**Kick-off memo: tracked, remotely driven cargo carrier**

A state emergency service needs an unmanned tracked carrier to take rescue gear over rubble and mud where crews should not walk. It runs the machines and pays for their repair, so its own mechanics must fix them with hand tools and stock bearings. We will build 200 a year.

**Work**
- Payload 200 kg, including crates of 1,000 x 600 mm, loaded from either end at no more than 400 mm above ground.
- At least 5 km/h; two hours laden on level ground.
- Laden, climb and hold on short 25° banks, and climb 8° grades continuously. A sudden stop downhill must not tip it.
- Rated drive power 3 kW in all. The service's chargers are for 51.2 V batteries.
- Ground clearance 180 mm; mean ground pressure below 30 kPa laden.

**Size and mass**
- Stowed in a trailer bay 1,600 mm long, 1,550 wide and 1,250 high, aerials included.
- Empty mass below 400 kg.

**Communications**
- Carry the service's flat satellite terminal (259 x 298 x 38.5 mm), within 10° of level and at least 1,100 mm above ground in use, with a driving camera.

**Strength and safety**
- The top edge of the load bay's ends takes a 500 N push; the antenna support takes 300 N at its top.
- Lost radio or a pressed stop button brings it to a controlled rest, then holds it (IEC 60204-1, stop category 1).
- It works in rain and mud.
- Two people change a battery in 20 minutes.

**Money and shop**
- Price aim: EUR 24,000 without the satellite terminal.
- We are a sheet-metal and welding shop. Our press brake bends up to 1,600 mm. Dedicated tooling may cost EUR 60,000 in total.

---

**What the ground asks**

The mass budget is 300 kg empty, but a first sum of the pieces gives about 344 kg. I size the drive for the heavier figure: 544 kg laden, or 5,340 N. Track resistance is taken as 0.135 of the load on the ground.

- 25° bank: 2,255 N of weight + 650 N of resistance = 2,910 N.
- 8° grade: 740 + 710 = 1,450 N.
- Level: 720 N.

**Where load, batteries and motors go**

1. **The bed hangs between the tracks.** A bed above them would start over 427 mm, the height of the track loop, and break the 400 mm limit. Between them the floor lies at 328 mm. The narrowest passage, between the gate strikers, is 683 mm.

2. **Batteries and electronics ride in a box above each track.** Under a 12 mm floor, a 165 mm pack with 180 mm of clearance would need the bed at 357 mm. That fits, but the packs would hang lowest, where rubble and mud strike first, while the room above the tracks went unused.

3. **The motors lie across the box noses and drive down by chain.** Gearbox, motor and brake are 224 mm long. In line with the sprockets, two sets would leave about 320 mm of the 766 mm between the boxes. Up in the boxes they also stay out of the mud. The price is a chain to tension, by one M8 screw under each drive.

**Drive**

4. **Two 1.5 kW motors, geared 20:1.** A 10:1 planetary gearbox and 13:26 chain wheels turn 4.8 N m into 4.8 x 20 x 0.89 = 85 N m at each sprocket. At the cord radius of 109.5 mm both tracks pull 1,550 N continuously. The peak of 190 N m gives 3,470 N. At 150 rpm the speed is 1.72 m/s.

5. **Brakes on the motor tails.** There 8 N m each is enough: 2 x 8 x 20 / 0.1095 = 2,920 N, against 2,255 N on the bank. They put 80 N m on gearboxes rated at 140.

6. **A 30 mm C45 sprocket shaft in two UCF206 units.** Peak chain pull is 2.9 kN, 47 mm outside the bearing. With 190 N m of torsion this gives about 80 MPa at that bearing.

7. **Polyethylene tooth rings on a steel hub.** They are milled from plate, so need no mould. Three 14 mm pins at 38 mm radius carry 1,670 N each, or 2.4 MPa over two 25 mm rings.

**Running gear**

8. **Three bogies a side, each with two twin wheels.** With rigid axles, one brick would lift a whole side onto one wheel. The bogies swing 12° each way onto polyurethane buffers. The twins straddle the track's 56 mm lugs with 4 mm each side.

9. **A 210 mm rubber track.** On hard ground it bears over the 542 mm between the end bogies' inner wheels: 5,340 / (2 x 0.21 x 0.542) = 23 kPa. The idler slides 50 mm on two M12 jack screws.

10. **Each track unit bolts on by two outriggers.** If one carries a whole side, 2,670 N at 132 mm plus 1,870 N of side grip at 266 mm make 850 N m. With the chain opened, eight M12 screws a side free the complete unit.

**Bed and gates**

11. **Welded steel tube under 12 mm plywood.** With all 2,000 N on a line midway across the widest 615 mm gap, the plywood sees 18 MPa.

12. **Both ends are drop gates with two spring bolts.** A 500 N push at 262 mm becomes 824 N at bolt height, 159 mm. If one 10 mm bolt takes it all at 9.5 mm from its post, its clip groove, 8 mm across, sees about 156 MPa. Tempered 42CrMo4 yields at about 900, so it takes that even with the groove's notch.

**Holding the terminal's tilt and still stowing**

13. **The mast folds.** The aerial's tip stands about 190 mm above the terminal's lowest edge, so a fixed head with the terminal at 1,100 mm would end near 1,290 mm, too high for the bay.

14. **It is a parallelogram moved by hand.** It keeps the terminal at 6° in every position, where a single arm would tip it. An actuator would cost money for a job done only when the carrier is set up or stowed. A pin locks the main strut in five places, 24° apart. With 300 N at the top and the strut upright, the pin at 55 mm radius carries 150 / 0.055 = 2.7 kN in double shear, 17 MPa. The 50 x 30 x 2 strut bends at about 47 MPa. The pin's 304 yields at about 200 MPa, the strut's S235 at 235. Friction washers should hold the unpinned mast: an estimated 38 N m against 28. Wet or muddy, they may grip less and drop the head on whoever folds it; that grip must be measured before release. Folded, the head lies 0.47 m ahead of the foot pivot and bears down with 28 / 0.47 = 60 N, which one hand can hold; so the head has a handle in front, clear of the struts, and a label on the main strut, just above the pin, says to grip it before the pin is drawn. The handle is a 12 mm aluminium bar with 45 mm behind it for a gloved hand, 42° above the camera's line of sight. Its two feet are welded where the tray backs the head's 2 mm front; 60 N at 51 mm makes 3.1 N m, or 9 MPa in the bar.

**Boxes, power and stopping**

15. **A steel frame with removable 2 mm aluminium panels.** The boxes shed rain and drain; they are not watertight, so the units inside must be sealed themselves. Contactor, isolator, charging socket and stop buttons have no sealing specified yet; sealed types must be ordered. The 1,396 mm floor is one bend length on our brake.

16. **One 51.2 V, 50 Ah pack in each box.** Level running at 5 km/h takes 720 x 1.39 / 0.75 = 1.33 kW, about 1.5 kW with electronics. 5.12 kWh then lasts 3.4 hours; half the capacity would give 1.7. The packs are never joined, which keeps the wiring simple, but one flat pack stops the carrier.

17. **A control board in each box.** It ramps the drives to rest, then drops the brakes. Its tilt sensor limits downhill speed, because at full speed a sudden stop on 25° could tip the carrier.

18. **Cables.** One made-up cable links the boxes through 17 mm holes that pass its plugs. The mast cable runs inside the main strut, with a loop at each end for folding.

**Making, at 200 a year**

- Brackets, box frames, panels: laser-cut and bent. Press tools would not pay at these numbers.
- Frames, struts: sawn tube, MIG welded in jigs, powder coated.
- Mast handle: aluminium bar, bent and TIG welded to the head.
- Shafts, axles, hubs: turned; bearing seats ground or bored. Bogie tubes and hubs are finished after welding, which would distort them.
- Road wheels: die-cast aluminium with moulded tyres. 4,800 a year justify the tools.
- Board covers: injection moulded.
- Plywood, polyethylene and polycarbonate plates: routed.
- Flaps: die-cut rubber.
- Bought: tracks, chains, motors, gearboxes, brakes, packs, controllers, flange bearings, 6204 bearings, latches, antennas and labels.

**Assembly**

1. Weld and coat the frames; screw down the bed and hang the gates.
2. Build the bogies; fit them with roller, sprocket and idler to each track frame.
3. Push the idler forward, wind on the track, fit the jack screws and bolt on the unit.
4. Lower the box frames, with their control boards fitted, onto their arms and shim the outer skirts.
5. Fit drives, chains, motor controllers, contactors and fuses.
6. Fit the rear side panels and slide in the packs from the tail; close tails, front panels, hatches and decks.
7. Fit the mast, draw in its cable, tension the tracks and test the stops.

For service, the hatch opens over the electronics. A pack's lead is unplugged there; the pack then leaves on its tray after the tail panel and two floor screws.

**Check**

| Target | Verdict |
|---|---|
| Payload 200 kg | to be tested by proof load; floor 18 MPa |
| Crate; loading height | met: 683 mm wide for 600, floor 1,148 mm long for 1,000; 328 mm against 400 |
| 5 km/h | met: 6.2 |
| 3 kW; 51.2 V | met: 2 x 1.5 kW; 51.2 V packs |
| 25° bank | pull and holding met by calculation; motor heating to be tested |
| 8° continuously | to be tested: 1,550 N against 1,450 is a thin margin on an assumed track resistance; if it falls short, a 12-tooth pinion gives 1,680 N at 5.7 km/h |
| No tipping downhill | to be tested; depends on the speed limit, set to 0.8 m/s at 20° and 0.4 at 30°, which must first be checked by a sum with the weighed laden centre of gravity |
| Two hours | to be tested; 3.4 estimated |
| Clearance | met: 216 mm against 180, at the outrigger joints |
| Ground pressure | met: 23 kPa against 30 |
| Stowed size | met: 1,434 x 1,382 x about 1,135 mm in 1,600 x 1,550 x 1,250 |
| Mass below 400 kg | to be weighed; the 344 kg estimate exceeds my 300 kg budget, and frames and boxes must be lightened to keep it |
| Terminal height and tilt; camera | met: lowest edge at about 1,235 mm against 1,100, 6° against 10°; camera under the mast head |
| 500 N and 300 N | bolts, pin and strut met by calculation; whole gate and mast to be tested |
| Stop category 1 | to be tested |
| Rain and mud | to be tested |
| Battery change | to be tested |
| Repair with hand tools; stock bearings | bearings met: 6204, UCF206, UCFL205; hand tools missed: pinion and chain wheel are shrunk on at 150 °C and must be changed to taper bushes |
| Price and tooling | not costed; served by laser-cut sheet, bought drives, the hand-folded mast and few moulds; parts and moulds must be priced before release |

design.py (build123d, millimetres) builds the pieces and their assembly, and ends with product, the parts list, where each made piece names the folder of its shop programs. Part 1 of 4:

FILE: design.py
"""Tracked rescue carrier: two track units under two equipment boxes, a cargo bed with drop gates, a folding mast."""
import math
from collections import defaultdict

from build123d import *


# x is the vehicle's left and y its rear. On each side, u runs outward from the middle of the track.
LEFT, RIGHT = 1, -1
SIDE_NAME = {LEFT: "left", RIGHT: "right"}
TRACK_X = 527
CLEAR = {3: 3.4, 4: 4.5, 5: 5.5, 6: 6.6, 8: 9, 10: 11, 12: 13}  # ISO 273
CLINCH = {4: 5.4, 5: 6.4, 6: 8.7, 8: 10.5}  # holes for self-clinching nuts
RIVET_NUT, RIVET_HEAD = 9, 10.5  # countersunk M6
SUNK_HEAD = 8.96  # ISO 10642 M4
PITCH = {3: 0.5, 4: 0.7, 5: 0.8, 6: 1, 8: 1.25, 10: 1.5, 12: 1.75, 14: 1, 16: 1.5, 22: 1}

# Centre frame
BEAM, BEAM_WALL, BEAM_Z = 50, 2.5, 291
BEAM_TOP, BEAM_UNDER = BEAM_Z + BEAM / 2, BEAM_Z - BEAM / 2
FRAME_X, FRAME_Y = 387, 576
END_Y, END_H = FRAME_Y - BEAM / 2, 30
END_Z = BEAM_TOP - END_H / 2
OUTRIGGER_Y = (-370, 295)
POST, POST_TOP, CORNER_POST = 30, 501, 20
POST_Y, EYE_Y = (-470, 0, FRAME_Y - POST / 2), (-502, 412)
ARM_Z = POST_TOP + POST / 2
ARM_Y, ARM_LENGTH, SHIM = (POST_Y[0], -100, 260, POST_Y[-1]), 242, 2  # the box drops over its frame with the shim's thickness of play
RAIL_START = POST_Y[0] - POST / 2
LINK_Y, LINK_HOLE, LINK_CLIP_X = -250, 17, (-200, 0, 200)  # the link cable's 15 mm plugs pass straight through rail and sill
MOUNT_W, MOUNT_H, MOUNT_T, FLANGE_T = 166, 100, 8, 12
MOUNT_BOLTS = [(y, z) for y in (-69, 69) for z in (-25, 25)]
WALL_H, WALL_T, BRACE, BRACE_FOOT, WALL_SCREW = 178, 1.5, 25, 240, (373, 103)
DRAIN, DRAIN_H = 6, 7  # lets the rain out of corner posts and braces, just above the weld at their feet
BED_W, BED_L, BED_T, BED_SCREW_X = 716, 1148, 12, (-260, 0, 260)
BED_SCREWS = [(x, y) for x in BED_SCREW_X for y in (-END_Y, *OUTRIGGER_Y, END_Y)]
GUARD_AT, PAD_AT, PAD_HOLES = (-645, 362), (-3.5, 32.5), [(y, z) for y in (-33.5, 33.5) for z in (-42.5, 42.5)]

# Gates, measured from the hinge
GATE_Y, GATE_Z, GATE_W, GATE_H = 593, 311, 676, 262
GATE_POST_W, GATE_POST_X, GATE_ROD_Z = 50, (-313, -104.5, 104.5, 313), (57, 125, 193)
GATE_HEEL = GATE_Y - FRAME_Y  # the posts' heels butt against the end tube when the gate lies level
LATCH_Z, LATCH_TRAVEL, LATCH_SPRING, LATCH_TAIL, LATCH_TIP = 159, 14, 45, 53, 19
STRIKER_H, STRIKER_RISE, STRIKER_ANGLE = 37, 14, 30
LATCH_GUARD = (83, 49, 16)  # length, rise, bend radius
SPRING_D, SPRING_WIRE = 13.4, 1.2
GATE_PIN, GATE_PIN_SCREW = 45, 34.5

# Track unit
TRACK_W, BAND, RIB_H, LUG_W, LUG_H, TRACK_LUGS, CORD = 210, 10, 12, 56, 20, 43, 4.5
SPROCKET_Y, IDLER_Y, AXLE_Z, SPROCKET_R, SPROCKET_TEETH = -570, 486, 300, 105, 10
SHAFT_D, HUB_D, HUB_FLANGE, RING_T, DISC_T, RING_BOLT_R = 30, 48, 6, 25, 12, 38
HUB_HALF = HUB_FLANGE + RING_T + DISC_T
DRIVE_PIN, SHRINK_FIT = 14, 0.03
DRIVE_PIN_FITS = (DRIVE_PIN + 0.04, DRIVE_PIN - 0.06)  # in the hub and in the rings
IDLER_SEAT, GUIDE_Y = 97, -75
DRIVE_SHAFT, IDLER_SHOULDER, IDLER_HALF = (-137.5, 104), IDLER_SEAT + 2, IDLER_SEAT + 35
HUB_KEY, CHAIN_KEY, CHAIN_KEY_U = 70, 32, -119.5  # DIN 6885 A 8 x 7
TAKE_UP, JACK_U, JACK_Z, JACK_Y, JACK_LENGTH, JACK_TURNS = (-35, 15), 74, -27, -51, 200, 49
JACK_PAD = 2 * (IDLER_SEAT - 12 - JACK_U)
UCF_HOLES = [(a, b) for a in (-41.25, 41.25) for b in (-41.25, 41.25)]  # UCF206 flange
UCFL_HOLES = (-49.5, 49.5)  # UCFL205 flange
SLIDER_BOLTS = [(0, z) for z in UCFL_HOLES] + [(GUIDE_Y, UCFL_HOLES[0])]  # two clamps, and a guide that keeps the slider from cocking
OUTRIGGER_W, OUTRIGGER_H, OUTRIGGER_IN, UNDERSIDE = 100, 100, -120, 216
RAIL, RAIL_IN, RAIL_OUT = 40, 63, 103
HORN_U = (RAIL_IN - 5, IDLER_SEAT - 3)
WHEEL_R, RIM_R, TYRE_W, WHEEL_U, CAP_U, CAP_D = 73, 64, 36, 50, 80, 54
BOGIE_PITCH, BOGIE_HALF, BOGIE_DROP, BOGIE_TILT, BOGIE_SWING = 340, 76, 82, 4.7, 12  # on their buffers, neighbouring bogies' tyres stay 11 apart
HANGER_DROP, HANGER_U, BUFFER_Y, BUFFER_H = 27, 80, 48, 25
SADDLE_L, SADDLE_W, SADDLE_TONGUE, SADDLE_ROOT = 194, 66, 44, 42  # the idler's discs straddle the last tongue when it stands right forward
ROCKER_IN, ROCKER_T, ROCKER_PAD_T = 20, 4, 6  # two plates, boxed by pivot tube, hubs and pads
BOGIES = [("front", -BOGIE_PITCH, 6, -BOGIE_TILT), ("middle", 0, 12, 0), ("rear", BOGIE_PITCH, 6, BOGIE_TILT)]  # y, saddle, tilt
BEARING_BORE, BEARING_D, BEARING_W = 20, 47, 14  # 6204-2RS
JOURNAL = BEARING_BORE + 0.01  # k5
WHEEL_HUB_D, WHEEL_HUB_HALF, BEARING_FACE, PIVOT_D, PIVOT_HALF, BUSH_SEAT = 55, 46, 40, 32, 76.5, 25
HUB_LIP, CIRCLIP_GROOVE = BEARING_FACE + 0.1, (49.5, 1.85)  # for DIN 472 47 x 1.75
ROLLER_R, ROLLER_Y, ROLLER_HALF, ROLLER_SPAN, ROLLER_BOLT_Y = 75, 72, 52, 57, (-49, 15)
ROLLER_FLOAT = 0.5  # behind each bearing, for the nylon to swell with damp and heat
ROLLER_Z = AXLE_Z + SPROCKET_R - ROLLER_R

# Drive
CHAIN_U, CHAIN_PITCH, CHAIN_LINKS, PINION_TEETH, WHEEL_TEETH, CHAIN_CENTRES = -125, 15.875, 60, 13, 26, 320  # 10B-1
MOTOR_Z, MOTOR_U, GEARBOX_L, MOTOR_L, BRAKE_L = AXLE_Z + CHAIN_CENTRES, -104, 80, 120, 24
GEARBOX_BOLTS = [(a, b) for a in (-58, 58) for b in (-58, 58)]
MOTOR_BOLTS = [(a, b) for a in (-50, 50) for b in (-50, 50)]
BRAKE_D, BRAKE_BOLT_R = 124, 56
OUTPUT_D, OUTPUT_L, OUTPUT_KEY, OUTPUT_KEY_Z = 25, 35, 28, -19.5  # gearbox shaft
MOTOR_BACK, SHELF_W, SHELF_Z, STEADY = RAIL_START - SPROCKET_Y, 90, -101, GEARBOX_L - 5  # the drive's bracket, from the gearbox's face and axis

# Boxes: heights are measured from the top of the box floor
BOX_Z, BOX_HALF, BOX_END, BOX_H, SKIN = 533, 144, 700, 217, 2
BOX_IN, PANEL_TOP, PANEL_FOOT, SKIRT, RIM_UNDER = BOX_HALF - SKIN, 214.5, -6, -38, 210
KNEE, NOSE_ANGLE, SEAM_Y = 57, 19, 87
TOP_ROW, MID_ROW, LOW_ROW, DOUBLER_ROW, SKIRT_ROW = 181, 45, 20, 192, ARM_Z - BOX_Z
RIB_Y, BULKHEAD_Y, BULKHEAD_WEB, MOUNT_Y = -296, (63, 424, 682), 16, (132, 303)
NOSE_SIDE_SCREWS = [(-622, TOP_ROW), (-653, MID_ROW)]
FRONT_SCREWS = NOSE_SIDE_SCREWS + [(y, h) for y in (RIB_Y, BULKHEAD_Y[0]) for h in (TOP_ROW, MID_ROW)]
REAR_SCREWS = [(y, h) for y in BULKHEAD_Y[1:] for h in (TOP_ROW, LOW_ROW)] + [(y, h) for y in MOUNT_Y for h in (DOUBLER_ROW, LOW_ROW)]
FLAP_BAR_SCREW, INNER_SKIRT_Y, OUTER_SKIRT_Y = -658, (-305, 45, 337), (-305, 45, 83, 155, 222, 297, 337)
NOSE_SCREWS, CHIN_SCREWS = [(u, a) for u in (-116, 116) for a in (18, 143)], [(-116, 12), (116, 12)]
TAIL_SCREWS = [(u, h) for u in (-120, 120) for h in (38, 198)]
GRILLE = [(-70, 63), (-82, 78), (-85, 82), (-85, 85), (-85, 85), (-82, 85), (-78, 85), (-62, 85), (-28, 85), (10, 80), (50, 70)]
GRILLE_START, GRILLE_PITCH, GRILLE_SLOT = 33, 8.5, 4
LAMP_U, LAMP_ALONG, FAN_HOLES = 47, 76, [(-35.75, -35.75), (35.75, 35.75)]  # 80 mm fan frame
FLAP_Y, FLAP_W, FLAP_SCREWS = -687, 274, [(-100, 0), (0, 0), (100, 0)]
HINGE_Y, HINGE_U, HINGE_H, HINGE_SCREW_Y = (-575, -375, -175, 25), 153, 192, (-11, 11)
LID_FLANGE, LID_LEAF_H, PANEL_LEAF_H, LID_FRONT = 148.5, 205, 177, -655
CATCH_U, CATCH_Y, STOP_AT, HATCH_SWING = -106, (-537, -37), (65, -52), 150
BATTEN_U, BATTEN_Y, SIDE_PLUG, SIDE_PLUG_AT = (-105, 105), (-600, -280, 40), (70, 22), (-472, 130)
TONGUE_R, TONGUE_LEAD, RAMP_Z, RAMP_ANGLE = 28, 18, 1.5, 7
DECK_SCREWS = [(u, y) for u in (-130, 130) for y in (350, 500, 650)]
FOOT_SCREWS = [(u, y) for u in (-70, 70) for y in (115, 305)]
GLAND_Y, BREATHER_AT, RESET_AT, PANEL_HOLE = 418, (215, 163), (195, 51), 22.3
CONVERTER_AT, CONVERTER_HOLES = (228, 107), [(y, h) for y in (-25.5, 25.5) for h in (-32, 32)]
PACK, PACK_Y, STRAP_Y, STRAP_U = (200, 500, 165), 355, (-180, 180), 114.5  # aft, where it balances the drive
FOAM, FOAM_FITTED = 3, 2  # closed-cell EPDM, squeezed by a third
STRAP = (PACK[0] / 2 + 0.5, PACK[2] + FOAM_FITTED, 124)  # inside of its legs and top, end of its feet
TRAY_TONGUE, TRAY_SCREWS = (84, 116), [(-104, 650), (104, 650)]
TRAY_TOP, CONTROLLER_AT, CONTACTOR_AT = 3, (40, -350), (-68, -310)
CONTACTOR_HOLES = [(u, y) for u in (-26, 26) for y in (-32, 32)]
CONTROLLER_HOLES = [(u, y) for u in (-50, 50) for y in (-86, 86)]
VENTS = [(u, y) for u in (116, 126) for y in (-410, -345, -250, -200, -150)]  # outboard of the track
BOARD, BOARD_Y, BOARD_H = (140, 100, 1.6), -150, 8
BOARD_HOLES = [(x, y) for x in (-64, 64) for y in (-44, 44)] + [(0, -44), (0, 44)]
PLUGS = {"contactor": (-45, -36), "brake": (-18, -36), "lamp": (18, -36), "fan": (45, -36), "supply": (-45, 36), "reset": (-18, 36),
         "tail": (18, 36), "hatch": (45, 36), "link": (57, 12), "controller": (57, -12), "radio": (-57, 0)}
HOOD, HOOD_SCREWS = (146, 106, 30), [(-88, 0), (88, 0)]  # inside of the board's cover
SOCKET_COLLAR, SOCKET_NECK, PLUG_H = HOOD[2] - BOARD_H - BOARD[2], 14, 42  # M12 x 1 to IEC 61076-2-101
SEAL, SEAL_FITTED = 2, 1.6  # under the cover, round each socket
MODULE_Y, FUSE_U, BRANCH_U, RADIO_U, FUSE_HOLES, MODULE_HOLES = -5, -85, -35, 50, (-55, 55), (-44, 44)
ISOLATOR_AT, TAIL_BUTTON_AT, CHARGE_AT = (0, 110), (80, 150), (-80, 150)

# Mast; the head is measured from the top pivot of the main strut
MAST_Y, STAY_Y, MAST_Z, STAY_U, STRUT, STRUT_END, MAST_LEAN, MAST_FOLD = 155, 272, 775, 121, 500, 13, 25, 96
LOCK_R, LOCK_STEP, LOCK_PULL, STRUT_PORTS, PIVOT_HOLE = 55, 24, 67, (120, 400), 10.3
MAST_CABLE, PORT_HOLE, PORT_BENDS = 9, 20, (-58, 12)  # the cable crosses each port square, between a bend outside and one inside
EAR_GAP, EAR_T = 2.25, 4  # a nylon washer and its play lie between strut and lug
FOOT_GAP, DISC_SPRINGS = 2, 2.3  # at the foot, a friction washer with no play, and the springs' fitted height
EAR_OFF, FOOT_OFF = EAR_GAP + EAR_T / 2, FOOT_GAP + EAR_T / 2
HEAD_HALF, HEAD_FRONT, HEAD_REAR, HEAD_FOOT, HEAD_BROW, HEAD_SLOPE = 165, -246, 132, -40, 46, 6
COVER_SCREWS = [(u, y) for u in (-155, 155) for y in (-150, -10, 130)] + [(u, y) for u in (-60, 60) for y in (-180, 180)]
TRAY_DEPTH, DISH_Y, DISH_HOLES = 46.5, 20, [(u, y) for u in (-100, 100) for y in (-80, 80)]
CAMERA_AT, CAMERA_TOP, CAMERA_HOLES, CAMERA_LEAD = (63, -186), -52, [(-18, 0), (18, 0)], (0, -19)
HEAD_GLAND, GNSS_AT, WHIP_AT, HEAD_TAB_U, STAY_CLAMP = (-70, -166), (105, 85), (58, 100), 150, 438
TRAY_DRAINS, POD_DRAINS = [(-150, -178), (150, -178)], [(-34, 0), (0, 34)]
HEAD_HANDLE = (150, 51, 12, 25)  # width, reach, bar, bend radius
MAST_LABEL, MAST_LABEL_Z = (100, 20, 0.5), 140  # on the main strut, just above the lock pin


def polar(radius, angle):
    return radius * math.cos(math.radians(angle)), radius * math.sin(math.radians(angle))


def turned(point, angle):
    v = Vector(*point).rotate(Axis.Z, angle)
    return v.X, v.Y


def shifted(spots, by):
    return [(a + by[0], b + by[1]) for a, b in spots]


def nose_y(h, depth=0):
    """y of the sloping nose at height h, depth under its outer face."""
    return -BOX_END + (h - KNEE) * math.tan(math.radians(NOSE_ANGLE)) + depth / math.cos(math.radians(NOSE_ANGLE))


def head_plane(depth):
    """The sloping plane that lies depth under the top edge of the head's sides."""
    middle, slope = (HEAD_FRONT + HEAD_REAR) / 2, math.radians(HEAD_SLOPE)
    return Plane(Pos(0, middle, HEAD_BROW + (middle - HEAD_FRONT) * math.tan(slope) - depth / math.cos(slope)) * Rot(HEAD_SLOPE, 0, 0))


NOSE = Plane(Pos(0, -BOX_END, KNEE) * Rot(90 - NOSE_ANGLE, 0, 0))
HEAD_RIM, HEAD_TRAY = head_plane(2), head_plane(TRAY_DEPTH)
RING_BOLTS = [polar(RING_BOLT_R, a) for a in (60, 180, 300)]
POWER_SCREWS = shifted(CONTROLLER_HOLES, CONTROLLER_AT) + shifted(CONTACTOR_HOLES, CONTACTOR_AT)
BRAKE_BOLTS = [polar(BRAKE_BOLT_R, a) for a in (0, 120, 240)]
MAST_STOPS = [turned((20, 42), -MAST_LEAN), turned((-20, 42), MAST_FOLD - MAST_LEAN)]
ROAD_WHEELS = [spot for _, y, saddle, tilt in BOGIES
               for spot in shifted([turned((e * BOGIE_HALF, -BOGIE_DROP), tilt) for e in (-1, 1)], (y, UNDERSIDE - saddle - HANGER_DROP))]


# ---------------------------------------------------------------- shared features

def holes(plane, spots, d, depth=None):
    """Holes square to a plane, right through or to a depth."""
    with Locations(*[plane.location * Pos(*spot) for spot in spots]):
        Hole(d / 2, depth)


def rivet_holes(plane, spots):
    with Locations(*[plane.location * Pos(*spot) for spot in spots]):
        CounterSinkHole(RIVET_NUT / 2, RIVET_HEAD / 2, 5, 90)


def rounds(spots, d):
    """Round holes in a sketch."""
    with Locations(*spots):
        Circle(d / 2, mode=Mode.SUBTRACT)


def span(a0, a1, b0, b1, r=0, mode=Mode.ADD):
    """A rectangle in a sketch, by its edges."""
    with Locations(((a0 + a1) / 2, (b0 + b1) / 2)):
        if r:
            RectangleRounded(abs(a1 - a0), abs(b1 - b0), r, mode=mode)
        else:
            Rectangle(abs(a1 - a0), abs(b1 - b0), mode=mode)


def block(x0, x1, y0, y1, z0, z1, mode=Mode.ADD):
    with Locations(((x0 + x1) / 2, (y0 + y1) / 2, (z0 + z1) / 2)):
        Box(abs(x1 - x0), abs(y1 - y0), abs(z1 - z0), mode=mode)


def drum(d, z0, z1, spots=((0, 0),), mode=Mode.ADD):
    with Locations(*[(x, y, (z0 + z1) / 2) for x, y in spots]):
        Cylinder(d / 2, z1 - z0, mode=mode)


def half_section(*points):
    """The (radius, z) outline of a round piece."""
    with BuildSketch(Plane.XZ) as s:
        Polygon(*points, align=None)
    return s.sketch


def both_ends(*points):
    """The same for a piece that is alike at both ends, from the outline of its upper half."""
    return half_section(*points, *[(r, -z) for r, z in reversed(points)])


def hexagon(flats, z):
    with BuildSketch(Plane.XY.offset(z)) as s:
        RegularPolygon(flats / 2, 6, major_radius=False)
    return s.sketch


def box_tube(plane, w, h, wall):
    """Hollow section to EN 10219."""
    with BuildSketch(plane) as s:
        RectangleRounded(w, h, 2 * wall)
        RectangleRounded(w - 2 * wall, h - 2 * wall, wall, mode=Mode.SUBTRACT)
    return s.sketch


def folded(plane, points, t):
    """Section of a bent sheet. The points run along one face, the metal lies on their left, the inside radius is t."""
    face = [Vector(*p) for p in points]
    ways = [(b - a).normalized() for a, b in zip(face, face[1:])]
    lefts = [Vector(-w.Y, w.X) for w in ways]
    back = [p + (a + b) * (t / (1 + a.dot(b))) for p, a, b in zip(face, lefts[:1] + lefts, lefts + lefts[-1:])]
    with BuildSketch(plane) as s:
        Polygon(*face, *reversed(back), align=None)
        for k in range(1, len(face) - 1):
            outer, inner = (face[k], back[k]) if ways[k - 1].cross(ways[k]).Z > 0 else (back[k], face[k])
            fillet(s.vertices().sort_by_distance(inner)[0], t)
            fillet(s.vertices().sort_by_distance(outer)[0], 2 * t)
    return s.sketch


def keyway(shaft_d, depth, width, length, z):
    """Floor of a DIN 6885 A keyway on the +x side of a shaft."""
    with BuildSketch(Plane.YZ.offset(shaft_d / 2 - depth)) as s:
        with Locations((0, z)):
            SlotOverall(length, width, rotation=90)
    return s.sketch


def belt_line(wheels, grow=0):
    """A taut loop round wheels (a, b, radius), listed anticlockwise: its arcs and straights in order."""
    out = [math.degrees(math.atan2(q[1] - p[1], q[0] - p[0]) - math.acos((p[2] - q[2]) / math.dist(p[:2], q[:2])))
           for p, q in zip(wheels, wheels[1:] + wheels[:1])]
    rim = lambda wheel, angle: Vector(*wheel[:2]) + Vector(*polar(wheel[2] + grow, angle))
    edges = []
    for k, wheel in enumerate(wheels):
        wrap = (out[k] - out[k - 1]) % 360
        edges.append(Edge.make_three_point_arc(rim(wheel, out[k - 1]), rim(wheel, out[k] - wrap / 2), rim(wheel, out[k])))
        edges.append(Edge.make_line(rim(wheel, out[k]), rim(wheels[(k + 1) % len(wheels)], out[k])))
    return edges


def belt_band(wheels, inner, outer):
    return Plane.YZ * Face(Wire(belt_line(wheels, outer)), [Wire(belt_line(wheels, inner))])


def belt_stations(wheels, grow, count, angle):
    """Even places along a loop, the first at that angle on the first wheel; x lies across the belt and z points outward."""
    edges = belt_line(wheels, grow)
    total, start = sum(e.length for e in edges), edges[0] @ 0 - Vector(*wheels[0][:2])
    first = (math.radians(angle) - math.atan2(start.Y, start.X)) % math.tau * start.length
    places = []
    for k in range(count):
        run = (first + k * total / count) % total
        for edge in edges:
            if run <= edge.length:
                break
            run -= edge.length
        p, way = edge @ (run / edge.length), edge % (run / edge.length)
        places.append(Plane((0, p.X, p.Y), x_dir=(1, 0, 0), z_dir=(0, way.Y, -way.X)).location)
    return places


# ---------------------------------------------------------------- centre frame

def make_sill():
    bolts = [(y + dy, 0) for y in OUTRIGGER_Y for dy, dz in MOUNT_BOLTS if dz > 0]
    with BuildPart() as p:
        extrude(box_tube(Plane.XZ, BEAM, BEAM, BEAM_WALL), FRAME_Y - BEAM, both=True)
        holes(Plane.YZ.offset(BEAM / 2), bolts, CLEAR[12], 5)
        holes(Plane.YZ.offset(-BEAM / 2), bolts, 22, 5)  # the screw heads pass the inner wall
        holes(Plane.YZ, [(LINK_Y, 0)], LINK_HOLE)
    return p.part


def make_end_tube(half=FRAME_X, h=END_H):
    with BuildPart() as p:
        extrude(box_tube(Plane.YZ, BEAM, h, BEAM_WALL), half, both=True)
        rivet_holes(Plane.XY.offset(h / 2), [(x, 0) for x in BED_SCREW_X])
    return p.part


def make_cross_tube():
    with BuildPart() as p:
        add(make_end_tube(FRAME_X - BEAM, BEAM))
        holes(Plane.ZX.offset(BEAM / 2), [(0, x) for x in LINK_CLIP_X], 6.5, 5)
    return p.part


def make_mount_plate(t=MOUNT_T, hole=CLEAR[12]):
    with BuildPart() as p:
        with BuildSketch(Plane.YZ):
            RectangleRounded(MOUNT_W, MOUNT_H, 6)
            rounds(MOUNT_BOLTS, hole)
        extrude(amount=t / 2, both=True)
    return p.part


def make_side_post():
    with BuildPart() as p:
        extrude(box_tube(Plane.XY, POST, POST, 2), POST_TOP - BEAM_UNDER)
    return p.part


def make_corner_post():
    with BuildPart() as p:  # carries the chain guard and the front gate's striker
        extrude(box_tube(Plane.XY, CORNER_POST, POST, 2), WALL_H)
        holes(Plane.ZX.offset(POST / 2), [(DRAIN_H, 0)], DRAIN, 4)
    return p.part


def make_top_rail():
    with BuildPart() as p:
        extrude(box_tube(Plane.XZ.offset(-FRAME_Y), POST, POST, 2), FRAME_Y - RAIL_START)
        rivet_holes(Plane.ZY.offset(POST / 2), [(0, y) for y in INNER_SKIRT_Y])
        holes(Plane.XY, [(0, LINK_Y)], LINK_HOLE)
    return p.part


def make_box_arm():
    with BuildPart() as p:
        extrude(box_tube(Plane.YZ, POST, POST, 2), ARM_LENGTH / 2, both=True)
        holes(Plane.XY.offset(-POST / 2), [(0, 0)], 4.5, 4)  # vent and drain
    return p.part


def make_edge_bar():
    with BuildPart() as p:
        block(-3, 3, RAIL_START, FRAME_Y, -12.5, 12.5)
        holes(Plane.YZ, [(y, 0) for y in OUTER_SKIRT_Y], 6)
    return p.part


def make_skirt_shim():
    with BuildPart() as p:  # picked from 1 to 3 mm to suit the frame as welded
        with BuildSketch(Plane.YZ):
            span(OUTER_SKIRT_Y[0] - 15, OUTER_SKIRT_Y[-1] + 15, -12, 12, 3)
            rounds([(y, 0) for y in OUTER_SKIRT_Y], 8)
        extrude(amount=SHIM / 2, both=True)
    return p.part


def socket_way(y, z):
    """The slot through which a socket reaches the idler's upper inner clamp bolt, in a sketch whose origin lies at y, z."""
    with Locations((IDLER_Y + sum(TAKE_UP) / 2 - y, AXLE_Z + UCFL_HOLES[1] - z)):
        SlotCenterToCenter(TAKE_UP[1] - TAKE_UP[0], 30, mode=Mode.SUBTRACT)


def make_side_wall():
    with BuildPart() as p:
        with BuildSketch(Plane.YZ):
            span(-FRAME_Y, FRAME_Y, 0, WALL_H)
            rounds([(-150, 0), (150, 0)], 64)  # scuppers
            rounds([WALL_SCREW], CLEAR[6])
            socket_way(0, BEAM_TOP)
        extrude(amount=WALL_T / 2, both=True)
    return p.part


def make_brace():
    reach = WALL_H / math.sqrt(2)
    with BuildPart() as p:
        extrude(box_tube(Plane.XY, BRACE, BRACE, 2), reach + BRACE, both=True)
        for end in (-1, 1):
            split(bisect_by=Plane((0, 0, end * reach), z_dir=(0, end, end)), keep=Keep.BOTTOM)
        holes(Plane.XZ.offset(BRACE / 2), [(0, BRACE / 2 - reach + DRAIN_H * math.sqrt(2))], DRAIN, 4)
    return p.part


def make_motor_plate():
    arm = POST_TOP - MOTOR_Z
    with BuildPart() as p:
        with BuildSketch(Plane.YZ) as s:
            Polygon((-72, -107), (70, -170), (110, -170), (110, arm), (MOTOR_BACK, arm), (MOTOR_BACK, 78), (-72, 78), align=None)
            fillet(s.vertices().filter_by(lambda v: v.Y != arm), 4)
            SlotCenterToCenter(10, 90.5, rotation=90, mode=Mode.SUBTRACT)  # the drive slides up to tension its chain
            with Locations(*GEARBOX_BOLTS):
                SlotCenterToCenter(10, CLEAR[8], rotation=90, mode=Mode.SUBTRACT)
        extrude(amount=3, both=True)
    return p.part


def make_motor_gusset():
    with BuildPart() as p:
        with BuildSketch(Plane.XZ):
            Polygon((0, POST_TOP - MOTOR_Z + 4), (SHELF_W, POST_TOP - MOTOR_Z + 4), (SHELF_W, -85), (12, 72), (0, 72), align=None)
        extrude(amount=2, both=True)
    return p.part


def make_motor_shelf():
    with BuildPart() as p:  # its screw lifts the drive to tension the chain, and stays under it as a steady
        with BuildSketch():
            Polygon((0, -66), (12, -66), (SHELF_W, -14), (SHELF_W, MOTOR_BACK - 4), (0, MOTOR_BACK - 4), align=None)
            rounds([(STEADY, 0)], 8)
        extrude(amount=3, both=True)
    return p.part


def make_chain_guard():
    top = BEAM_TOP + WALL_H - GUARD_AT[1]
    with BuildPart() as p:
        with BuildSketch(Plane.YZ) as s:
            Polygon((-60, 0), (100, 0), (100, top), (-45, top), (-60, 80), align=None)
            fillet(s.vertices().filter_by(lambda v: v.X < 0 < v.Y), 14)
            Circle(60)
            rounds(shifted(PAD_HOLES, PAD_AT), 4)
        extrude(amount=2, both=True)
    return p.part


def make_chain_pad(sunk=True):
    with BuildPart() as p:
        with BuildSketch(Plane.YZ):
            RectangleRounded(89, 109, 8)  # keeps a slack chain off the guard
        extrude(amount=2, both=True)
        if sunk:
            with Locations(*[Plane.YZ.offset(2).location * Pos(*spot) for spot in PAD_HOLES]):
                CounterSinkHole(CLEAR[4] / 2, SUNK_HEAD / 2, 4, 90)
    return p.part


def make_rear_cheek():
    """Measured from the axis of the gate's bolt."""
    foot = BEAM_TOP - GATE_Z - LATCH_Z
    with BuildPart() as p:
        with BuildSketch(Plane.YZ) as s:
            Polygon((-138, foot), (-GATE_HEEL, foot), (50, -40), (50, 214), (-43, 214), (-138, 10), align=None)
            fillet(s.vertices().filter_by_position(Axis.Y, -50, 214), 6)
            socket_way(GATE_Y, GATE_Z + LATCH_Z)
        extrude(amount=1.5, both=True)
    return p.part


def make_cheek_packer():
    with BuildPart() as p:
        with BuildSketch(Plane.YZ):
            RectangleRounded(130, 30, 3)
        extrude(amount=2, both=True)
    return p.part


def make_striker():
    """x points from the wall toward the gate and y out of the bed: the closing gate's bolt rides up the ramp and drops in."""
    toe = 12 + STRIKER_RISE / math.tan(math.radians(STRIKER_ANGLE))
    with BuildPart() as p:
        extrude(folded(Plane.XY, [(0, -17), (STRIKER_H, -17), (STRIKER_H, 12), (STRIKER_H - STRIKER_RISE, toe), (0, toe)], 3), 20, both=True)
        holes(Plane.YZ, [(0, 0)], 11)
    return p.part


def make_gate_lug():
    with BuildPart() as p:
        with BuildSketch(Plane.YZ):
            Polygon(polar(16, 255), (GATE_HEEL, -20), (GATE_HEEL, 0), polar(16, 20), (0, 0), align=None)
            Circle(16)
            rounds([(0, 0)], 16.4)
        extrude(amount=4, both=True)
    return p.part


def make_towing_eye():
    with BuildPart() as p:
        with BuildSketch(Plane.YZ):
            span(-20, 20, -21, 0)
            with Locations((0, -21)):
                Circle(20)
                Circle(10, mode=Mode.SUBTRACT)
        extrude(amount=4, both=True)
    return p.part


def make_bed_floor():
    with BuildPart() as p:
        with BuildSketch():
            RectangleRounded(BED_W, BED_L, 8)
            rounds(BED_SCREWS, CLEAR[6])
        extrude(amount=BED_T)
    return p.part


# ---------------------------------------------------------------- gates

def make_gate_post():
    half, face, leg, top = GATE_POST_W / 2, -19, 15, GATE_H - 7
    with BuildPart() as p:
        extrude(folded(Plane.XY.offset(-GATE_HEEL), [(-half, leg), (-half, face), (half, face), (half, leg)], SKIN), top + GATE_HEEL)
        with BuildSketch(Plane.YZ):
            Polygon((face, -GATE_HEEL), (-12, -GATE_HEEL), (0, -leg), (leg, 0), (leg, top), (face, top), align=None)
            Circle(leg)
            rounds([(0, GATE_H)], 25)
        extrude(amount=half, both=True, mode=Mode.INTERSECT)
        holes(Plane.YZ, [(0, 0)], 22.3)
        holes(Plane.YZ, [(0, z) for z in GATE_ROD_Z], 8.3)
        holes(Plane.YZ, [(0, LATCH_Z)], 10.5)
    return p.part


def make_gate_rail():
    with BuildPart() as p:
        with BuildSketch(Plane.YZ):
            Circle(12.5)
            rounds([(0, 0)], 21)
        extrude(amount=GATE_W / 2 + 3, both=True)
    return p.part


def make_gate_tube():
    with BuildPart() as p:
        with BuildSketch(Plane.YZ):
            Circle(11)
            rounds([(0, 0)], 16)
        extrude(amount=GATE_W / 2, both=True)
        holes(Plane.XY.offset(11), [(GATE_POST_X[0], 0), (GATE_POST_X[-1], 0)], CLEAR[6], 6)
    return p.part


def make_gate_rod():
    with BuildPart() as p:
        with BuildSketch(Plane.YZ):
            Circle(4)
        extrude(amount=GATE_W / 2, both=True)
    return p.part


def make_latch_guard():
    length, rise, radius = LATCH_GUARD
    with BuildPart() as p:
        with BuildLine():
            FilletPolyline((0, 0, 0), (-length, 0, 0), (-length, 0, rise), radius=radius)
        with BuildSketch(Plane.YZ):
            Circle(4)
        sweep()
    return p.part


def make_gate_pin():
    with BuildPart() as p:
        revolve(half_section((0, -GATE_PIN), (6.9, -GATE_PIN), (7.9, 1 - GATE_PIN), (7.9, 0), (11, 0), (11, 3.5), (10.5, 4), (0, 4)))
        holes(Plane.YZ, [(0, -GATE_PIN_SCREW)], 6)
    return p.part


def make_latch_bolt():
    """z = 0 is the face of the clip that the spring bears on."""
    with BuildPart() as p:
        revolve(half_section((0, -LATCH_TAIL), (4.7, -LATCH_TAIL), (5, 0.3 - LATCH_TAIL), (5, LATCH_TIP - 2), (3, LATCH_TIP), (0, LATCH_TIP)))
        revolve(half_section((4, 0), (6, 0), (6, 1.05), (4, 1.05)), mode=Mode.SUBTRACT)  # for DIN 6799 size 8
        tapped_end(-LATCH_TAIL, 5, 12)
    return p.part


def make_latch_sleeve():
    return make_washer(14, 17, LATCH_SPRING - LATCH_TRAVEL)  # round the spring: the drawn bolt's clip stops on it


def make_latch_spring():
    return make_washer(SPRING_D - 2 * SPRING_WIRE, SPRING_D, LATCH_SPRING)


# ---------------------------------------------------------------- track frame and running gear

OUTRIGGER_CROWN = [(RAIL_OUT, 0), (RAIL_OUT, 58), (43, OUTRIGGER_H), (OUTRIGGER_IN, OUTRIGGER_H)]


def make_front_outrigger():
    half = OUTRIGGER_W / 2
    with BuildPart() as p:
        section = folded(Plane.YZ.offset(OUTRIGGER_IN), [(-half, OUTRIGGER_H), (-half, 0), (half, 0), (half, OUTRIGGER_H)], 3)
        extrude(section, RAIL_OUT - OUTRIGGER_IN)
        with BuildSketch(Plane.XZ) as s:  # the legs follow the inside of the cap
            Polygon((RAIL_OUT, -20), *OUTRIGGER_CROWN[1:3], (OUTRIGGER_IN - 20, OUTRIGGER_H), (OUTRIGGER_IN - 20, -20), align=None)
            offset(amount=-3, kind=Kind.INTERSECTION)
            fillet(s.vertices(), 3)
        extrude(amount=half, both=True, mode=Mode.INTERSECT)
    return p.part


def make_rear_outrigger():
    with BuildPart() as p:
        add(make_front_outrigger())
        holes(Plane.XZ, [(e * JACK_U, AXLE_Z + JACK_Z - UNDERSIDE) for e in (-1, 1)], CLEAR[12])
    return p.part


def make_outrigger_cap():
    with BuildPart() as p:
        extrude(folded(Plane.XZ, OUTRIGGER_CROWN, 3), OUTRIGGER_W / 2, both=True)
    return p.part


def make_outrigger_web():
    with BuildPart() as p:  # backs the wall behind the inner horn
        with BuildSketch(Plane.YZ):
            RectangleRounded(OUTRIGGER_W - 6, OUTRIGGER_H - 6, 5)
            rounds([(0, 0)], 56)
        extrude(amount=1.5, both=True)
    return p.part


def make_outrigger_flange():
    with BuildPart() as p:
        add(make_mount_plate(FLANGE_T, 12))
        with BuildSketch(Plane.YZ):
            RectangleRounded(92, 72, 10)  # vents the outrigger
        extrude(amount=FLANGE_T, both=True, mode=Mode.SUBTRACT)
    return p.part


def make_track_rail():
    with BuildPart() as p:
        section = box_tube(Plane.XZ.offset(OUTRIGGER_W / 2 - OUTRIGGER_Y[1]), RAIL, RAIL, 2)
        extrude(section, OUTRIGGER_Y[1] - OUTRIGGER_Y[0] - OUTRIGGER_W)
        holes(Plane.YZ, [(y, 0) for y in ROLLER_BOLT_Y], 16.25)
    return p.part


def make_rail_sleeve():
    with BuildPart() as p:  # keeps the roller's bolts from crushing the rail; welded in its chamfers and dressed flush
        revolve(half_section((CLEAR[10] / 2, 0), (6.5, 0), (8, 1.5), (8, RAIL - 1.5), (6.5, RAIL), (CLEAR[10] / 2, RAIL)))
    return p.part


def make_drive_horn():
    root = OUTRIGGER_Y[0] - OUTRIGGER_W / 2 - SPROCKET_Y
    with BuildPart() as p:
        with BuildSketch(Plane.YZ) as s:
            Polygon((-57, -57), (57, -57), (root, -77), (root, 0), (57, 57), (-57, 57), align=None)
            fillet(s.vertices().filter_by_position(Axis.X, -57, 57), 12)
            with Locations((-40, 0)):
                SlotCenterToCenter(80, 42, mode=Mode.SUBTRACT)  # the shaft goes in from the front
            rounds(UCF_HOLES, 10)
            rounds([(88, -14)], 56)
        extrude(amount=5, both=True)
    return p.part


def make_idler_horn():
    root = OUTRIGGER_Y[1] + OUTRIGGER_W / 2 - IDLER_Y
    with BuildPart() as p:
        with BuildSketch(Plane.YZ) as s:
            Polygon((root, -77), (-58, -68), (34, -68), (34, 66), (-68, 66), (-92, 14), (root, -20), align=None)
            fillet(s.vertices().filter_by_position(Axis.X, -95, 34), 10)
            with Locations((TAKE_UP[0] + 50, 0)):
                SlotCenterToCenter(100, 42, mode=Mode.SUBTRACT)
            with Locations(*shifted(SLIDER_BOLTS, (sum(TAKE_UP) / 2, 0))):
                SlotOverall(TAKE_UP[1] - TAKE_UP[0] + 12, 12.4, mode=Mode.SUBTRACT)
        extrude(amount=3, both=True)
    return p.part


def make_slider():
    with BuildPart() as p:
        with BuildSketch(Plane.YZ) as s:
            Polygon((-88, -66), (28, -66), (28, 66), (-20, 66), (-62, -5), (-88, -36), align=None)
            fillet(s.vertices(), 8)
            rounds([(0, 0)], 40)
            rounds(SLIDER_BOLTS, 12.4)
        extrude(amount=3, both=True)
    return p.part


def make_jack_pad(width=JACK_PAD):
    with BuildPart() as p:
        Box(width, 12, 25)
    return p.part


def make_jack_lug():
    with BuildPart() as p:
        add(make_jack_pad(30))
        holes(Plane.XZ, [(0, 0)], 12)
    return p.part


def make_saddle(t=6):
    quarter = [(SADDLE_L / 2, SADDLE_W / 2), (SADDLE_TONGUE / 2, SADDLE_ROOT), (SADDLE_TONGUE / 2, BUFFER_Y + 18)]
    half = quarter + [(-u, y) for u, y in reversed(quarter)]
    with BuildPart() as p:
        with BuildSketch() as s:  # it widens toward the two tongues that carry the buffers
            Polygon(*half, *[(-u, -y) for u, y in half], align=None)
            fillet(s.vertices(), 8)
            rounds([(0, -BUFFER_Y), (0, BUFFER_Y)], 6)
        extrude(amount=-t)
    return p.part


def make_middle_saddle():
    return make_saddle(12)


def make_hanger():
    with BuildPart() as p:
        with BuildSketch(Plane.YZ):
            Polygon(polar(21, 195), polar(21, -15), (27, HANGER_DROP), (-27, HANGER_DROP), align=None)
            Circle(21)
            rounds([(0, 0)], CLEAR[12])
        extrude(amount=3, both=True)
    return p.part


def make_rocker():
    shoulder = [turned((y, HANGER_DROP - BUFFER_H), -BOGIE_SWING) for y in (70, 20)]  # its pad lands flat on the buffer
    half = [(20, -48), (45, -69), (BOGIE_HALF, -BOGIE_DROP), (103, -60), *shoulder]
    with BuildPart() as p:
        with BuildSketch(Plane.YZ):
            Polygon(*half, *[(-y, z) for y, z in reversed(half)], align=None)
            Circle(24)
            with Locations((-BOGIE_HALF, -BOGIE_DROP), (BOGIE_HALF, -BOGIE_DROP)):
                Circle(36)
                Circle(WHEEL_HUB_D / 2 + 0.15, mode=Mode.SUBTRACT)
            rounds([(0, 0)], PIVOT_D + 0.3)
        extrude(amount=ROCKER_T / 2, both=True)
    return p.part


def make_rocker_pad():
    with BuildPart() as p:
        block(-ROCKER_IN, ROCKER_IN, -17, 17, -ROCKER_PAD_T, 0)
    return p.part


def make_pivot_tube(stock=0):
    r, z, seat = PIVOT_D / 2, PIVOT_HALF, BUSH_SEAT / 2
    with BuildPart() as p:  # reamed through to H7 after welding, for two flanged bushes
        revolve(both_ends((r + 1.5, ROCKER_IN), (r, ROCKER_IN), (r, z - 0.5), (r - 0.5, z), (seat + 0.5, z), (seat - stock, z - 0.5 - stock)))
    return p.part


def make_pivot_pin():
    with BuildPart() as p:  # 20 f7
        revolve(both_ends((9.98, HANGER_U - 1), (8.98, HANGER_U), (0, HANGER_U)))
        for end in (-1, 1):
            tapped_end(end * HANGER_U, 12, 22)
    return p.part


def tapped_end(z, d, depth):
    """A blind thread in a shaft's end, with its longer core hole and the drill's point."""
    way, core, bottom = -math.copysign(1, z), round(d - PITCH[d] + 0.01, 1) / 2, depth + 3 * PITCH[d]
    outline = [(0, 0), (d / 2, 0), (d / 2, depth), (core, depth), (core, bottom), (0, bottom + core * math.tan(math.radians(31)))]
    revolve(half_section(*[(r, z + way * t) for r, t in outline]), mode=Mode.SUBTRACT)


def make_wheel_hub(stock=0):
    r, z, seat, lip = WHEEL_HUB_D / 2, WHEEL_HUB_HALF, BEARING_D / 2, BEARING_D / 2 - 2.5
    outside = [(r + 1, ROCKER_IN), (r, ROCKER_IN), (r, z - 1), (r - 1, z)]
    with BuildPart() as p:  # bored to H7 after welding; the outer rings stand still, so they slide in, with 0.2 of float between lip and circlip
        revolve(half_section(*[(a, -b) for a, b in reversed(outside)], *outside, (seat + 0.5, z), (seat - stock, z - 0.5 - stock),
                             (seat - stock, -HUB_LIP), (lip, -HUB_LIP), (lip, 0.5 - z), (lip + 0.5, -z)))
        drum(CIRCLIP_GROOVE[0], HUB_LIP, HUB_LIP + CIRCLIP_GROOVE[1], mode=Mode.SUBTRACT)
    return p.part


def make_wheel_axle():
    shoulder, end = BEARING_FACE - BEARING_W, CAP_U - 0.5
    with BuildPart() as p:  # 20 k5 in the bearings, 20 f7 in the wheels
        revolve(both_ends((12.5, shoulder), (JOURNAL / 2, shoulder), (JOURNAL / 2, BEARING_FACE - 0.5), (9.98, BEARING_FACE),
                          (9.98, end - 1), (8.98, end), (0, end)))
        for z in (-end, end):
            tapped_end(z, 8, 19)
    return p.part


def make_road_wheel():
    edge, well = TYRE_W / 2, RIM_R - 4
    with BuildPart() as p:
        with BuildSketch(Plane.XZ) as s:  # parted at z = 0
            Polygon((10, -10), (13.2, -10), (14.2, 26), (26, 26), (44, -2), (well, -2), (well + 0.5, -edge), (RIM_R - 0.5, -edge), (RIM_R, 0),
                    (RIM_R - 0.5, edge), (well + 0.5, edge), (well, 2), (46.5, 2), (28, CAP_U - WHEEL_U), (10, CAP_U - WHEEL_U), align=None)
            fillet(s.vertices().filter_by_position(Axis.X, 14, well + 0.2), 2)
        revolve()
    return p.part


def make_tyre():
    edge = TYRE_W / 2
    with BuildPart() as p:
        with BuildSketch(Plane.XZ) as s:
            Polygon((RIM_R - 0.5, -edge), (WHEEL_R, -edge), (WHEEL_R, edge), (RIM_R - 0.5, edge), (RIM_R, 0), align=None)
            fillet(s.vertices().group_by(Axis.X)[-1], 6)
        revolve()
    return p.part


def make_hub_cap():
    return make_washer(CLEAR[8], CAP_D, 3)


def make_roller_bracket():
    foot = UNDERSIDE + 3 - ROLLER_Z
    with BuildPart() as p:
        with BuildSketch(Plane.YZ) as s:
            Polygon((-170, foot), (-38, foot), (-38, -68), (26, 2), (-2, 24), (-60, -22), (-170, -52), align=None)
            fillet(s.vertices(), 12)
            rounds([(0, 0)] + [(y - ROLLER_Y, UNDERSIDE + RAIL / 2 - ROLLER_Z) for y in ROLLER_BOLT_Y], CLEAR[10])
            rounds([(-62, -52)], 30)
        extrude(amount=3, both=True)
    return p.part


def make_return_roller():
    waist, lugs, z, seat = ROLLER_R - LUG_H - 10, LUG_W / 2 + 3, ROLLER_HALF, (BEARING_D - 0.08) / 2
    floor = z - BEARING_W - ROLLER_FLOAT
    with BuildPart() as p:  # a 6204 lies flush with each face
        revolve(both_ends((waist, lugs), (ROLLER_R, lugs), (ROLLER_R, z - 3), (ROLLER_R - 3, z),
                          (seat + 0.5, z), (seat, z - 0.5), (seat, floor), (seat - 2.5, floor)))
    return p.part


def make_roller_axle():
    shoulder = ROLLER_HALF - BEARING_W
    with BuildPart() as p:
        revolve(both_ends((12.5, shoulder), (JOURNAL / 2, shoulder), (JOURNAL / 2, ROLLER_SPAN - 1), (9, ROLLER_SPAN), (0, ROLLER_SPAN)))
        for end in (-1, 1):
            tapped_end(end * ROLLER_SPAN, 10, 18)
    return p.part


def make_sleeve(bore, outside, length):
    r, R = bore / 2, outside / 2
    with BuildPart() as p:
        revolve(half_section((r + 0.4, 0), (R - 0.4, 0), (R, 0.4), (R, length - 0.4), (R - 0.4, length), (r + 0.4, length), (r, length - 0.4), (r, 0.4)))
    return p.part


def make_roller_spacer():
    return make_washer(20.4, 28, ROLLER_SPAN - ROLLER_HALF)


def make_drive_sleeve():
    return make_sleeve(SHAFT_D + 0.2, 38, RAIL_IN + 2 - HUB_HALF)


def make_idler_sleeve():
    return make_sleeve(SHAFT_D + 0.2, 38, IDLER_SHOULDER - HUB_HALF)


def make_sprocket_hub():
    r, bore = HUB_D / 2 - 0.05, SHAFT_D / 2
    with BuildPart() as p:
        revolve(both_ends((50, HUB_FLANGE - 0.5), (49.5, HUB_FLANGE), (r, HUB_FLANGE), (r, HUB_HALF - 1), (r - 1, HUB_HALF),
                          (bore + 0.5, HUB_HALF), (bore, HUB_HALF - 0.5)))
        block(0, bore + 3.3, -4, 4, -HUB_HALF, HUB_HALF, Mode.SUBTRACT)  # DIN 6885
        holes(Plane.XY, RING_BOLTS, DRIVE_PIN)  # reamed H7
    return p.part


def make_drive_pin():
    """Pressed through the hub's flange. Both rings bear on it, and the screws tighten on its ends, not on the plastic."""
    seat, r = (d / 2 for d in DRIVE_PIN_FITS)
    with BuildPart() as p:
        revolve(both_ends((seat, HUB_FLANGE - 0.5), (r, HUB_FLANGE), (r, HUB_HALF - 0.5), (r - 0.5, HUB_HALF), (0, HUB_HALF)))
        for end in (-1, 1):
            tapped_end(end * HUB_HALF, 8, 16)
    return p.part


def make_spacer_ring(radius=55, t=RING_T):
    with BuildPart() as p:
        with BuildSketch():
            Circle(radius)
            rounds([(0, 0)], HUB_D)
            rounds(RING_BOLTS, DRIVE_PIN)
        extrude(amount=t)
    return p.part


def make_sprocket_disc():
    with BuildPart() as p:
        add(make_spacer_ring(SPROCKET_R, DISC_T))
        with PolarLocations(72, 6, 30):
            Hole(20)
    return p.part


def make_tooth_ring():
    root = SPROCKET_R - LUG_H - 2
    with BuildSketch() as pocket:
        Polygon((root, -10), (SPROCKET_R + 2, -20), (SPROCKET_R + 2, 20), (root, 10), align=None)
        fillet(pocket.vertices().group_by(Axis.X)[0], 7)
    with BuildPart() as p:
        add(make_spacer_ring(SPROCKET_R))
        with BuildSketch():
            with PolarLocations(0, SPROCKET_TEETH, 90):
                add(pocket.sketch)
        extrude(amount=RING_T, mode=Mode.SUBTRACT)
    return p.part


DRIVE_KEYS = [(HUB_KEY, 0), (CHAIN_KEY, CHAIN_KEY_U)]

def make_drive_shaft():
    r, (start, end) = SHAFT_D / 2 - 0.01, DRIVE_SHAFT
    with BuildPart() as p:
        revolve(half_section((0, start), (r - 1, start), (r, start + 1), (r, end - 1), (r - 1, end), (0, end)))
        for length, z in DRIVE_KEYS:
            extrude(keyway(SHAFT_D, 4, 8, length, z), 5, mode=Mode.SUBTRACT)
    return p.part


def make_idler_shaft():
    r, journal = SHAFT_D / 2 - 0.01, 12.49
    with BuildPart() as p:
        revolve(both_ends((r, IDLER_SHOULDER - 0.5), (r - 0.5, IDLER_SHOULDER), (journal, IDLER_SHOULDER),
                          (journal, IDLER_HALF - 1), (journal - 1, IDLER_HALF), (0, IDLER_HALF)))
        extrude(keyway(SHAFT_D, 4, 8, HUB_KEY, 0), 5, mode=Mode.SUBTRACT)
    return p.part


def make_track():
    wheels = [(SPROCKET_Y, AXLE_Z, SPROCKET_R), *[(*ROAD_WHEELS[k], WHEEL_R) for k in (0, 1, 4, 5)], (IDLER_Y, AXLE_Z, SPROCKET_R)]
    wave = [(-TRACK_W / 2, 0), (-45, 0), (-30, 6), (30, 6), (45, 0), (TRACK_W / 2, 0)]
    with BuildPart() as rib:
        for x, lead in wave:
            with BuildSketch(Plane.YZ.offset(x)):
                Polygon((lead - 12, -2), (lead + 6, -2), (lead + 2, RIB_H), (lead - 8, RIB_H), align=None)
        loft(ruled=True)
    with BuildPart() as lug:
        with BuildSketch(Plane.YZ):
            Polygon((-8, -LUG_H), (8, -LUG_H), (17, 2), (-17, 2), align=None)
        extrude(amount=LUG_W / 2, both=True)
    with BuildPart() as p:
        extrude(belt_band(wheels, 0, BAND), TRACK_W / 2, both=True)
        with Locations(*[place * Pos(0, 0, BAND - CORD) for place in belt_stations(wheels, CORD, 2 * TRACK_LUGS, 180)]):
            add(rib.part)
        with Locations(*[place * Pos(0, 0, -CORD) for place in belt_stations(wheels, CORD, TRACK_LUGS, 180)]):
            add(lug.part)
    return p.part


# ---------------------------------------------------------------- boxes

def skirt_screws(face):
    """y of the screws in a box floor's outer (1) or inner (-1) flange."""
    return (FLAP_BAR_SCREW, *(OUTER_SKIRT_Y if face > 0 else INNER_SKIRT_Y))


STRAP_STUDS = [(u, y) for u in (-STRAP_U, STRAP_U) for y in STRAP_Y]
FUSE_SCREWS = [(FUSE_U, MODULE_Y + y) for y in FUSE_HOLES]
MODULES = {LEFT: {"Branch fuses": BRANCH_U, "Radio": RADIO_U}, RIGHT: {"Branch fuses": BRANCH_U}}
MODULE_SCREWS = {s: [(u, MODULE_Y + y) for u in MODULES[s].values() for y in MODULE_HOLES] for s in MODULES}


def make_box_floor(side):
    with BuildPart() as p:
        extrude(folded(Plane.XZ, [(BOX_IN, SKIRT), (BOX_IN, 0), (-BOX_IN, 0), (-BOX_IN, SKIRT)], SKIN), BOX_END - SKIN, both=True)
        block(-BOX_HALF, MOTOR_U + 3, SPROCKET_Y - 74, RAIL_START + 3, -5.5, 1, Mode.SUBTRACT)  # chain and motor plate
        block(MOTOR_U, MOTOR_U + SHELF_W + 4, RAIL_START - 10, RAIL_START + 3, -5.5, 1, Mode.SUBTRACT)  # its gusset
        for face in (-1, 1):
            holes(Plane.YZ.offset(face * BOX_IN), [(y, SKIRT_ROW) for y in skirt_screws(face)], CLEAR[6], 3)
        with BuildSketch(), Locations(*VENTS):
            SlotOverall(46, 6, rotation=90)
        extrude(amount=-SKIN, mode=Mode.SUBTRACT)
        holes(Plane.XY, [(MOTOR_U + STEADY, SPROCKET_Y)], 14)
        holes(Plane.XY, TRAY_SCREWS, CLEAR[6])
        holes(Plane.XY, shifted(BOARD_HOLES, (0, BOARD_Y)), 4.2)
        holes(Plane.XY, shifted(HOOD_SCREWS, (0, BOARD_Y)) + MODULE_SCREWS[side], CLINCH[4])
        holes(Plane.XY, POWER_SCREWS + FUSE_SCREWS, CLINCH[5])
        holes(Plane.XY, [(CHAIN_U, LINK_Y)], LINK_HOLE)
        if side == RIGHT:
            mirror(about=Plane.YZ, mode=Mode.REPLACE)
    return p.part


def make_left_box_floor():
    return make_box_floor(LEFT)


def make_right_box_floor():
    return make_box_floor(RIGHT)


def make_nose_frame():
    t, web = 3, BOX_IN - 10
    front, knee = SKIN - BOX_END, KNEE - SKIN * math.tan(math.radians(NOSE_ANGLE / 2))
    ears = lambda depth: [(-BOX_IN, depth), (-BOX_IN, SKIN), (BOX_IN, SKIN), (BOX_IN, depth)]
    with BuildPart() as p:
        extrude(folded(Plane.YZ, [(nose_y(214, SKIN), 214), (front, knee), (front, 0)], t), web, both=True)
        extrude(folded(Plane((0, -BOX_END, 28)), ears(60), t), 26)
        extrude(folded(Plane(NOSE.from_local_coords((0, 123, 0)), x_dir=(1, 0, 0), z_dir=NOSE.y_dir), ears(46), t), 32)
        for u in (-LAMP_U, LAMP_U):
            holes(NOSE, [(u, LAMP_ALONG)], 76, 8)
            holes(NOSE, shifted(FAN_HOLES, (u, LAMP_ALONG)), 4, 8)
        holes(NOSE, NOSE_SCREWS, CLINCH[6], 8)
        holes(Plane.XZ, CHIN_SCREWS, CLINCH[6], BOX_END)
        holes(Plane.YZ, NOSE_SIDE_SCREWS, CLINCH[6])
    return p.part


def box_former(window):
    """A flanged wall across the box; y = 0 is the line of its side screws."""
    with BuildPart() as p:
        extrude(folded(Plane.XY, [(BOX_IN, -14), (BOX_IN, BULKHEAD_WEB), (-BOX_IN, BULKHEAD_WEB), (-BOX_IN, -14)], SKIN), RIM_UNDER)
        extrude(window, 20, dir=(0, 1, 0), mode=Mode.SUBTRACT)
    return p.part


def make_bulkhead():
    with BuildSketch(Plane.XZ) as window:
        span(-122, 122, 24, 186, 12)
        for e in (-1, 1):  # the pack tray's tongues go under it
            span(e * (TRAY_TONGUE[0] - 1), e * (TRAY_TONGUE[1] + 1), 0, SKIN + 0.5)
    with BuildPart() as p:
        add(box_former(window.sketch))
        holes(Plane.YZ, [(0, MID_ROW), (0, TOP_ROW)], CLINCH[6])
    return p.part


def make_box_hoop():
    with BuildSketch(Plane.XZ) as window:  # the pack slides through it on its tray
        span(-122, 122, 56, 186, 12)
        span(-106, 106, 0, 60)
        span(-STRAP[2] - 2, STRAP[2] + 2, -10, 20, 4)
    with BuildPart() as p:
        add(box_former(window.sketch))
        holes(Plane.XZ, TAIL_SCREWS, CLINCH[6])
        holes(Plane.YZ, [(0, LOW_ROW), (0, TOP_ROW)], CLINCH[6])
    return p.part


def make_box_rib():
    with BuildPart() as p:
        block(-4, 4, -10, 10, 0, RIM_UNDER)
        holes(Plane.YZ, [(0, MID_ROW), (0, TOP_ROW)], 6)
    return p.part


def make_box_rim(t=3, m6=CLINCH[6], m8=CLEAR[8], wider=0):
    with BuildPart() as p:
        with BuildSketch():
            span(-BOX_IN, BOX_IN, nose_y(RIM_UNDER + 3, SKIN + 3), BOX_END - SKIN, 2)
            span(-126 - wider, 126 + wider, -625 - wider, 68 + wider, 10, Mode.SUBTRACT)
            span(-118, 118, 135, 285, 10, Mode.SUBTRACT)
            span(-118, 118, 335, 680, 10, Mode.SUBTRACT)
            rounds(DECK_SCREWS, m6)
            rounds(FOOT_SCREWS, m8)
        extrude(amount=t)
    return p.part


def make_lid_gasket():
    return make_box_rim(FOAM, 15.5, 15.5, 8)  # grips the spacers; narrow under the hatch, so that the catches can squeeze it


def make_deck_spacer():
    return make_washer(CLEAR[8], 16, FOAM_FITTED)  # the deck and the mast are clamped on these, not on the gasket
